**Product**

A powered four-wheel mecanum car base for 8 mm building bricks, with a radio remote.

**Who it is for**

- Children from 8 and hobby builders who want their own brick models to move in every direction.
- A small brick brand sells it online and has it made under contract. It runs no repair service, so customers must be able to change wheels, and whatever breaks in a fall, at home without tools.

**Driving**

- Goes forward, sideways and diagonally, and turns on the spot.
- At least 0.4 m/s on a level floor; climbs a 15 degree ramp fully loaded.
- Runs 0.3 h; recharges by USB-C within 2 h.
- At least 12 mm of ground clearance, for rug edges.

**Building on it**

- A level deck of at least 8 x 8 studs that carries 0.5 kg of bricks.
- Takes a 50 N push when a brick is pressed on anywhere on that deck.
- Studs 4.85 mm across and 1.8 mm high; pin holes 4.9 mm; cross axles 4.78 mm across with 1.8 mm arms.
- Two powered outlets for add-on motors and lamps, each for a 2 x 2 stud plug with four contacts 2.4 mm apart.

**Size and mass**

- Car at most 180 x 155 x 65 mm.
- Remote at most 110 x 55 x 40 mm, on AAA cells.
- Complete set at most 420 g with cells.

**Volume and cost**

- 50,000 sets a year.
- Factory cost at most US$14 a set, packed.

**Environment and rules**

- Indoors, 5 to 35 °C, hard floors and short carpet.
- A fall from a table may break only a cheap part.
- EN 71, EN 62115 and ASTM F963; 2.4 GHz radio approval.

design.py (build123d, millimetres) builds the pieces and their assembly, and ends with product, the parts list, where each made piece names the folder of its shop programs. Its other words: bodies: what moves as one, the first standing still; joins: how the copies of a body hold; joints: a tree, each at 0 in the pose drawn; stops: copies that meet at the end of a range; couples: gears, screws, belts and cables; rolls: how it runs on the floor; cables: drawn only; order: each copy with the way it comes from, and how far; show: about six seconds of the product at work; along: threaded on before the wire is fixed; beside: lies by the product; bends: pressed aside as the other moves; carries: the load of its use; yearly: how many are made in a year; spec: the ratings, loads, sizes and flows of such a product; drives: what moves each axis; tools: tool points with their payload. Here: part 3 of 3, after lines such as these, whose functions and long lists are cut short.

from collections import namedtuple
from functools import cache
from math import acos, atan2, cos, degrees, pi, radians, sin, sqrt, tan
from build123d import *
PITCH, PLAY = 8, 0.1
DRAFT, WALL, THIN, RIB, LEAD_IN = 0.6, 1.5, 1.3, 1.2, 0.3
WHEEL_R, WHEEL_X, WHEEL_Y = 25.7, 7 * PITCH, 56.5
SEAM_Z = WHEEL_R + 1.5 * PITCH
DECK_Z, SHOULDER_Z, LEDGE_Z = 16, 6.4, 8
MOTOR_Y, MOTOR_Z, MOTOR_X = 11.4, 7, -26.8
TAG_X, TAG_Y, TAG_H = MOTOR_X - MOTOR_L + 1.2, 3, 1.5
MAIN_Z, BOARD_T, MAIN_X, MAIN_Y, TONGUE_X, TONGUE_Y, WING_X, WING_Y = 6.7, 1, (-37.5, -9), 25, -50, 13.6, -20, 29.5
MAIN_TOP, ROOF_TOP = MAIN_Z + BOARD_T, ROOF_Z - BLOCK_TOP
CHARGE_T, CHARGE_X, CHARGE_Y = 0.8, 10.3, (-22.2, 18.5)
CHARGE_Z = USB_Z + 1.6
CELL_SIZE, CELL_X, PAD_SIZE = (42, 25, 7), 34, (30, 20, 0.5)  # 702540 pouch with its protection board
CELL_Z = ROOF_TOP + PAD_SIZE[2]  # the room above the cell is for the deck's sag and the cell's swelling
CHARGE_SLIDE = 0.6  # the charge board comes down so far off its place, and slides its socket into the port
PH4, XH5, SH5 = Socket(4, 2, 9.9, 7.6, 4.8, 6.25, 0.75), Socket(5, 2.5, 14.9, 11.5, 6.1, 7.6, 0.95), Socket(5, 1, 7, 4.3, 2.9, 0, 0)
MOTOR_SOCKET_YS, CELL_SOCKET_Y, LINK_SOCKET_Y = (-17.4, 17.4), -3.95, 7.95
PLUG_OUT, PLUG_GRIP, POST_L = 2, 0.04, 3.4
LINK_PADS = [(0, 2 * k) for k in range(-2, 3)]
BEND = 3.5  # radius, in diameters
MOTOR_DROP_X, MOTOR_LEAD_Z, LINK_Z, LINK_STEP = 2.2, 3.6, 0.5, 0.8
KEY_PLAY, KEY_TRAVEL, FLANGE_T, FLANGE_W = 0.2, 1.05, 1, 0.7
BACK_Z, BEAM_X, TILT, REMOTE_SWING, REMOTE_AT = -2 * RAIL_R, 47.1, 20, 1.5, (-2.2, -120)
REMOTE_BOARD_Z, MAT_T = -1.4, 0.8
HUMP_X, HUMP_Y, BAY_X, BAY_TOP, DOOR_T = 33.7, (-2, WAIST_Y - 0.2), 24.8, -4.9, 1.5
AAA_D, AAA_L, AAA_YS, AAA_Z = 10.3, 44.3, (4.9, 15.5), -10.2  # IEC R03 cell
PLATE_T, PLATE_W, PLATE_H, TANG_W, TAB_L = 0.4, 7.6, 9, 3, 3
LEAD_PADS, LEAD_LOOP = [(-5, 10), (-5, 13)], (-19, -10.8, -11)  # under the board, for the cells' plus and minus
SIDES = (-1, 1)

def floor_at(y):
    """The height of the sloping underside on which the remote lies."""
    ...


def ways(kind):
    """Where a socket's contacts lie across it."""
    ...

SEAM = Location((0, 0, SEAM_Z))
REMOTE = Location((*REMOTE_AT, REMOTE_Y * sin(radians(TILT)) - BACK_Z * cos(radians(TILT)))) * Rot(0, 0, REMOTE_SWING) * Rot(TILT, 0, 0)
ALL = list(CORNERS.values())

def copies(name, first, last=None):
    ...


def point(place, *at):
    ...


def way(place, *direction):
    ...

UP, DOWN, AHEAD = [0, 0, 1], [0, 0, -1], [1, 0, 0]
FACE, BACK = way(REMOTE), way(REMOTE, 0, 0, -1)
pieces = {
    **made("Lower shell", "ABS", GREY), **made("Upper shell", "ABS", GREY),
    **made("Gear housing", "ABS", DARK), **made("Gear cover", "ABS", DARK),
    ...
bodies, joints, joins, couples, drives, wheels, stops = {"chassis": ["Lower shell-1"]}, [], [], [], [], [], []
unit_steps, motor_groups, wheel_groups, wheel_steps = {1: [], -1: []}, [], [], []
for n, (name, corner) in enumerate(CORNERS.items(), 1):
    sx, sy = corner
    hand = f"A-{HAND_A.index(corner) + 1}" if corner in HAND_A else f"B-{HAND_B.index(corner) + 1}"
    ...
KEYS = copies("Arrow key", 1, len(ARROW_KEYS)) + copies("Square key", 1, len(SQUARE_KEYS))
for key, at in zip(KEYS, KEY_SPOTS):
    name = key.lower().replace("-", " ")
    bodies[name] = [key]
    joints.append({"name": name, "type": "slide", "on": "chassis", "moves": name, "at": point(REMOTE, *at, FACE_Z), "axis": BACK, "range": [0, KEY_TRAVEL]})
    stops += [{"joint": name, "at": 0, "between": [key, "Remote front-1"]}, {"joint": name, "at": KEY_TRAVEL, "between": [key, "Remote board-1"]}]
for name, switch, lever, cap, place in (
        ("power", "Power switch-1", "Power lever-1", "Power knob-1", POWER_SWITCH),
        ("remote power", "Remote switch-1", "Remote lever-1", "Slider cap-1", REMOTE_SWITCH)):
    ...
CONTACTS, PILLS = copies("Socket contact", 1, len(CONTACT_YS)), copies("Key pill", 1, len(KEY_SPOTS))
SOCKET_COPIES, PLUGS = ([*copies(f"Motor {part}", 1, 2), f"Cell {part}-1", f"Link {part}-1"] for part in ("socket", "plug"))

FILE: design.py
joins += [
    *([part, "Main board-1", "solder"] for part in CONTACTS + SOCKET_COPIES),
    *([plug, socket, "press"] for plug, socket in zip(PLUGS, SOCKET_COPIES)),  # they hold by their contacts and a detent
    ["USB socket-1", "Charge board-1", "solder"], ["Slider cap-1", "Remote lever-1", "press"],
    ["Power switch-1", "Charge board-1", "solder"], ["Remote switch-1", "Remote board-1", "solder"],
    ["Cell pad-1", "Gear cover-1", "glue"], ["Cell pad-1", "Lithium cell-1", "glue"],  # it peels off
    *(["Key mat-1", pill, "overmould"] for pill in PILLS),
    *([plate, "Remote back-1", "stake"] for plate in ("Cell terminal-1", "Cell terminal-2", "Cell bridge-1")),
    ["Cell spring-1", "Cell bridge-1", "solder"], ["Cell spring-2", "Cell terminal-2", "solder"],
]

order = [
    *motor_groups,
    *({"group": f"drive unit {n}", "steps": [
        {"put": [f"Gear housing-{n}"]}, *unit_steps[s],
        {"put": [f"Gear cover-{n}"], "from": UP, "travel": 30},
        {"put": copies("Cover screw", 2 * n - 1, 2 * n), "from": UP, "travel": 25}]} for n, s in ((1, 1), (2, -1))),
    {"group": "charger", "steps": [
        {"put": ["Charge board-1"]},
        {"put": ["Power switch-1", "Power lever-1"], "from": DOWN, "travel": 10},
        {"put": ["USB socket-1"], "from": DOWN, "travel": 10}]},
    {"group": "controller", "steps": [{"put": ["Main board-1"]}, {"put": CONTACTS + SOCKET_COPIES, "from": UP, "travel": 10}]},
    *wheel_groups,
    {"put": ["Lower shell-1"]},
    {"put": ["Power knob-1"], "path": [[0, -4, 0], [0, 0, 30]]},
    {"put": ["@charger"], "path": [[0, CHARGE_SLIDE, 0], [0, 0, 30]]},
    {"put": copies("Charge board screw", 1, 2), "from": UP, "travel": 30},
    *({"put": [f"@drive unit {n}"], "from": UP, "travel": 40} for n in (1, 2)),
    {"put": copies("Ear screw", 1, 4), "from": UP, "travel": 25},
    {"put": ["@controller"], "from": UP, "travel": 20},
    {"put": copies("Main board screw", 1, 2), "from": UP, "travel": 20},
    {"put": PLUGS, "from": AHEAD, "travel": 8},  # all leads are in place before the upper shell comes, which carries none
    *({"put": [part], "from": UP, "travel": 20} for part in ("Cell pad-1", "Lithium cell-1")),
    {"put": ["Upper shell-1"], "from": UP, "travel": 30},
    {"put": copies("Shell screw", 1, 4) + copies("End screw", 1, 4), "from": DOWN, "travel": 35},
    *wheel_steps,
    {"group": "keyboard", "steps": [
        {"put": ["Remote board-1"]},
        {"put": ["Remote switch-1", "Remote lever-1"], "from": FACE, "travel": 10},
        {"put": ["Slider cap-1"], "from": FACE, "travel": 10}]},
    {"group": "mat", "steps": [{"put": ["Key mat-1"]}, {"put": PILLS, "from": BACK, "travel": 5}]},  # the pills lie in the mat's mould
    {"group": "remote face", "steps": [
        {"put": ["Remote front-1"]},
        {"put": KEYS, "from": BACK, "travel": 15},
        {"put": ["@mat"], "from": BACK, "travel": 15},
        {"put": ["@keyboard"], "from": BACK, "travel": 20},
        {"put": copies("Remote board screw", 1, 2), "from": BACK, "travel": 15}]},
    {"group": "bridge", "steps": [{"put": ["Cell bridge-1"]}, {"put": ["Cell spring-1"], "from": way(REMOTE, -1, 0, 0), "travel": 8}]},
    {"group": "minus terminal", "steps": [{"put": ["Cell terminal-2"]}, {"put": ["Cell spring-2"], "from": way(REMOTE, 1, 0, 0), "travel": 8}]},
    {"group": "remote", "steps": [
        {"put": ["Remote back-1"]},
        *({"put": [plate], "from": BACK, "travel": 25} for plate in ("Cell terminal-1", "@minus terminal", "@bridge")),
        {"put": ["@remote face"], "from": FACE, "travel": 20},
        {"put": copies("Remote screw", 1, 4), "from": BACK, "travel": 25},
        *({"put": [cell], "from": BACK, "travel": 25} for cell in copies("AAA cell", 1, 2)),
        {"put": ["Battery door-1"],
         "turn": {"at": point(REMOTE, -BAY_X - THIN, 0, floor_at(0) + DOOR_T), "axis": way(REMOTE, 0, cos(radians(TILT)), -sin(radians(TILT))), "angle": 6},
         "path": [way(REMOTE, 2.4, 0, -0.25), way(REMOTE, 0, 0, -25)]},
        {"put": ["Door screw-1"], "from": BACK, "travel": 20}]},
    {"put": ["@remote"], "from": UP, "travel": 40},
]


def wire(d, colour, place, *corners):
    """A lead through these points in the frame of place, bent round each corner."""
    points = [Vector(corner) for corner in corners]
    legs = [(b - a).normalized() for a, b in zip(points, points[1:])]
    stations = [(points[0], legs[0])]
    for corner, u, v in zip(points[1:], legs, legs[1:]):
        reach = BEND * d * tan(radians(u.get_angle(v)) / 2)
        stations += [(corner - u * reach, u), (corner + v * reach, v)]
    stations.append((points[-1], legs[-1]))
    return {"d": d, "finish": f"{colour} plastic", "through": [["chassis", point(place, *at), way(place, *heading)] for at, heading in stations]}


def plug_exit(kind, y, k):
    return MAIN_X[1] + PLUG_OUT, y + ways(kind)[k], MAIN_TOP + kind.height / 2


def motor_lead(corner, k):
    """From the plug on its own side straight down to the motor's tag; it is too short to reach the other socket."""
    sx, sy = corner
    x, y, z = plug_exit(PH4, MOTOR_SOCKET_YS[sy > 0], k + 2 * (sx == sy))
    drop, tag = sx * MOTOR_DROP_X, (sx * (WHEEL_X + TAG_X), sy * MOTOR_Y + SIDES[k] * TAG_Y, MOTOR_LEAD_Z)
    return (x, y, z), (drop, y, z), (drop, y, MOTOR_LEAD_Z), tag


def cell_lead(k):
    x, y, z = plug_exit(XH5, CELL_SOCKET_Y, k)
    end = Vector(CELL_X - CELL_SIZE[0] / 2, ways(XH5)[k], CELL_Z + CELL_SIZE[2] / 2)
    return (x, y, z), (x + 4, y, z), end - Vector(4, 0, 0), end


def link_lead(k):
    """It runs down the duct between the drive units."""
    (x, y, z), (_, pad), over = plug_exit(SH5, LINK_SOCKET_Y, k), LINK_PADS[k], LINK_Z + (SH5.ways - 1 - k) * LINK_STEP
    return (x, y, z), (0, y, z), (0, y, over), (0, pad, over), (0, pad, CHARGE_Z + CHARGE_T)


def remote_lead(k):
    """It is looped under the board."""
    (out, back, turn), (x, y), step, z = LEAD_LOOP, LEAD_PADS[k], k * RIB, BAY_TOP + THIN + 2 * PLATE_T
    loop = [(TAB_L - BAY_X - 1, AAA_YS[k]), (out + step, AAA_YS[k]), (out + step, turn + step), (back - step, turn + step), (back - step, y)]
    return *((*at, z) for at in loop), (x, y, REMOTE_BOARD_Z - 0.4)


# Rails
#   VBUS  5 V, 0.4 A    USB-C socket -> 0.75 A resetting fuse -> charger on the charge board -> link (BAT) -> 0.75 A resetting fuse -> cell
#   CELL  3.7 V, 5 A    lithium cell -> two leads and two pins of 3 A for each pole -> 5 A resetting fuse -> power transistor on the main board
#   VM    3.7 V, 5 A    power transistor -> three AT8833 double bridges (6 x 0.74 A), ACC (0.5 A) and +2V8 (0.03 A)
#   ACC   3.7 V, 0.5 A  VM -> 0.5 A resetting fuse -> the supply contacts of the two accessory sockets
#   +2V8  2.8 V, 30 mA  regulator on VM -> controller and radio, and so the bridges' wake input; it holds while six stalled motors pull the cell down to 2.9 V
#   remote 3 V, 20 mA   two AAA cells -> cell leads -> 0.2 A resetting fuse -> slide switch -> transistor against reversed cells -> controller and radio
# Loads and inputs
#   right motors        bridge U1, 0.74 A each, by two red and black pairs on one PH plug (2 A a pin)
#   left motors         bridge U2, likewise
#   accessory sockets   bridge U3, 0.74 A each, by their contacts
#   wheel currents      each sense resistor -> filter -> controller, which drops a wheel that has stalled for 1 s until its key is let go
#   cell thermistor     yellow cell lead (NTC) -> controller, which stops all drives at 55 C; and by the link to the charger's TEMP input
#   power switch        link (ON) -> the power transistor's gate; off, it cuts all drives
#   No brakes, encoders or stop button: the bridges let the motors coast, so a car that is pushed does not load its gears.
cables = [
    *(wire(0.9, colour, SEAM, *motor_lead(c, k)) for c in ALL for k, colour in enumerate(("red", "black"))),
    *(wire(0.9 if colour == "yellow" else 1.3, colour, SEAM, *cell_lead(k)) for k, colour in enumerate(("black", "black", "yellow", "red", "red"))),
    *(wire(0.6, colour, SEAM, *link_lead(k)) for k, colour in enumerate(("red", "yellow", "white", "black", "orange"))),
    *(wire(0.8, colour, REMOTE, *remote_lead(k)) for k, colour in enumerate(("red", "black"))),
]

FORWARD_KEYS, BACK_KEYS = ("arrow key 1", "arrow key 5"), ("arrow key 3", "arrow key 7")
show = [
    {"move": dict.fromkeys(FORWARD_KEYS, KEY_TRAVEL), "seconds": 0.3},
    {"move": {"roll": 240}, "seconds": 2.4},
    {"move": {**dict.fromkeys(FORWARD_KEYS, 0), **dict.fromkeys(BACK_KEYS, KEY_TRAVEL)}, "seconds": 0.4},
    {"move": {"roll": 0}, "seconds": 2.4},
    {"move": dict.fromkeys(BACK_KEYS, 0), "seconds": 0.3},
]

product = {
    "name": "Mecanum brick chassis with radio remote",
    "yearly": 50000,
    "pieces": pieces,
    "bodies": bodies,
    "joins": joins,
    "joints": joints,
    "stops": stops,
    "couples": couples,
    "drives": drives,
    "bends": [["Key mat-1", key] for key in KEYS],
    "rolls": {"along": AHEAD, "wheels": wheels},
    "tools": [{"on": "Upper shell-1", "at": [0, 0, SEAM_Z + DECK_Z], "payload_kg": 0.5}],
    "carries": [{"on": ["Upper shell-1"], "newtons": 5}],
    "beside": ["Remote back-1"],
    "cables": cables,
    "order": order,
    "show": show,
    "spec": {"grams": 371, "size": [165, None, 56], "volts": 3.7, "run_hours": 0.3,
             "loads": [{"on": "Upper shell-1", "newtons": 50, "way": DOWN, "at": [CELL_X - PITCH, 0, SEAM_Z + DECK_Z]}]},  # a brick is pressed on over the cell
}
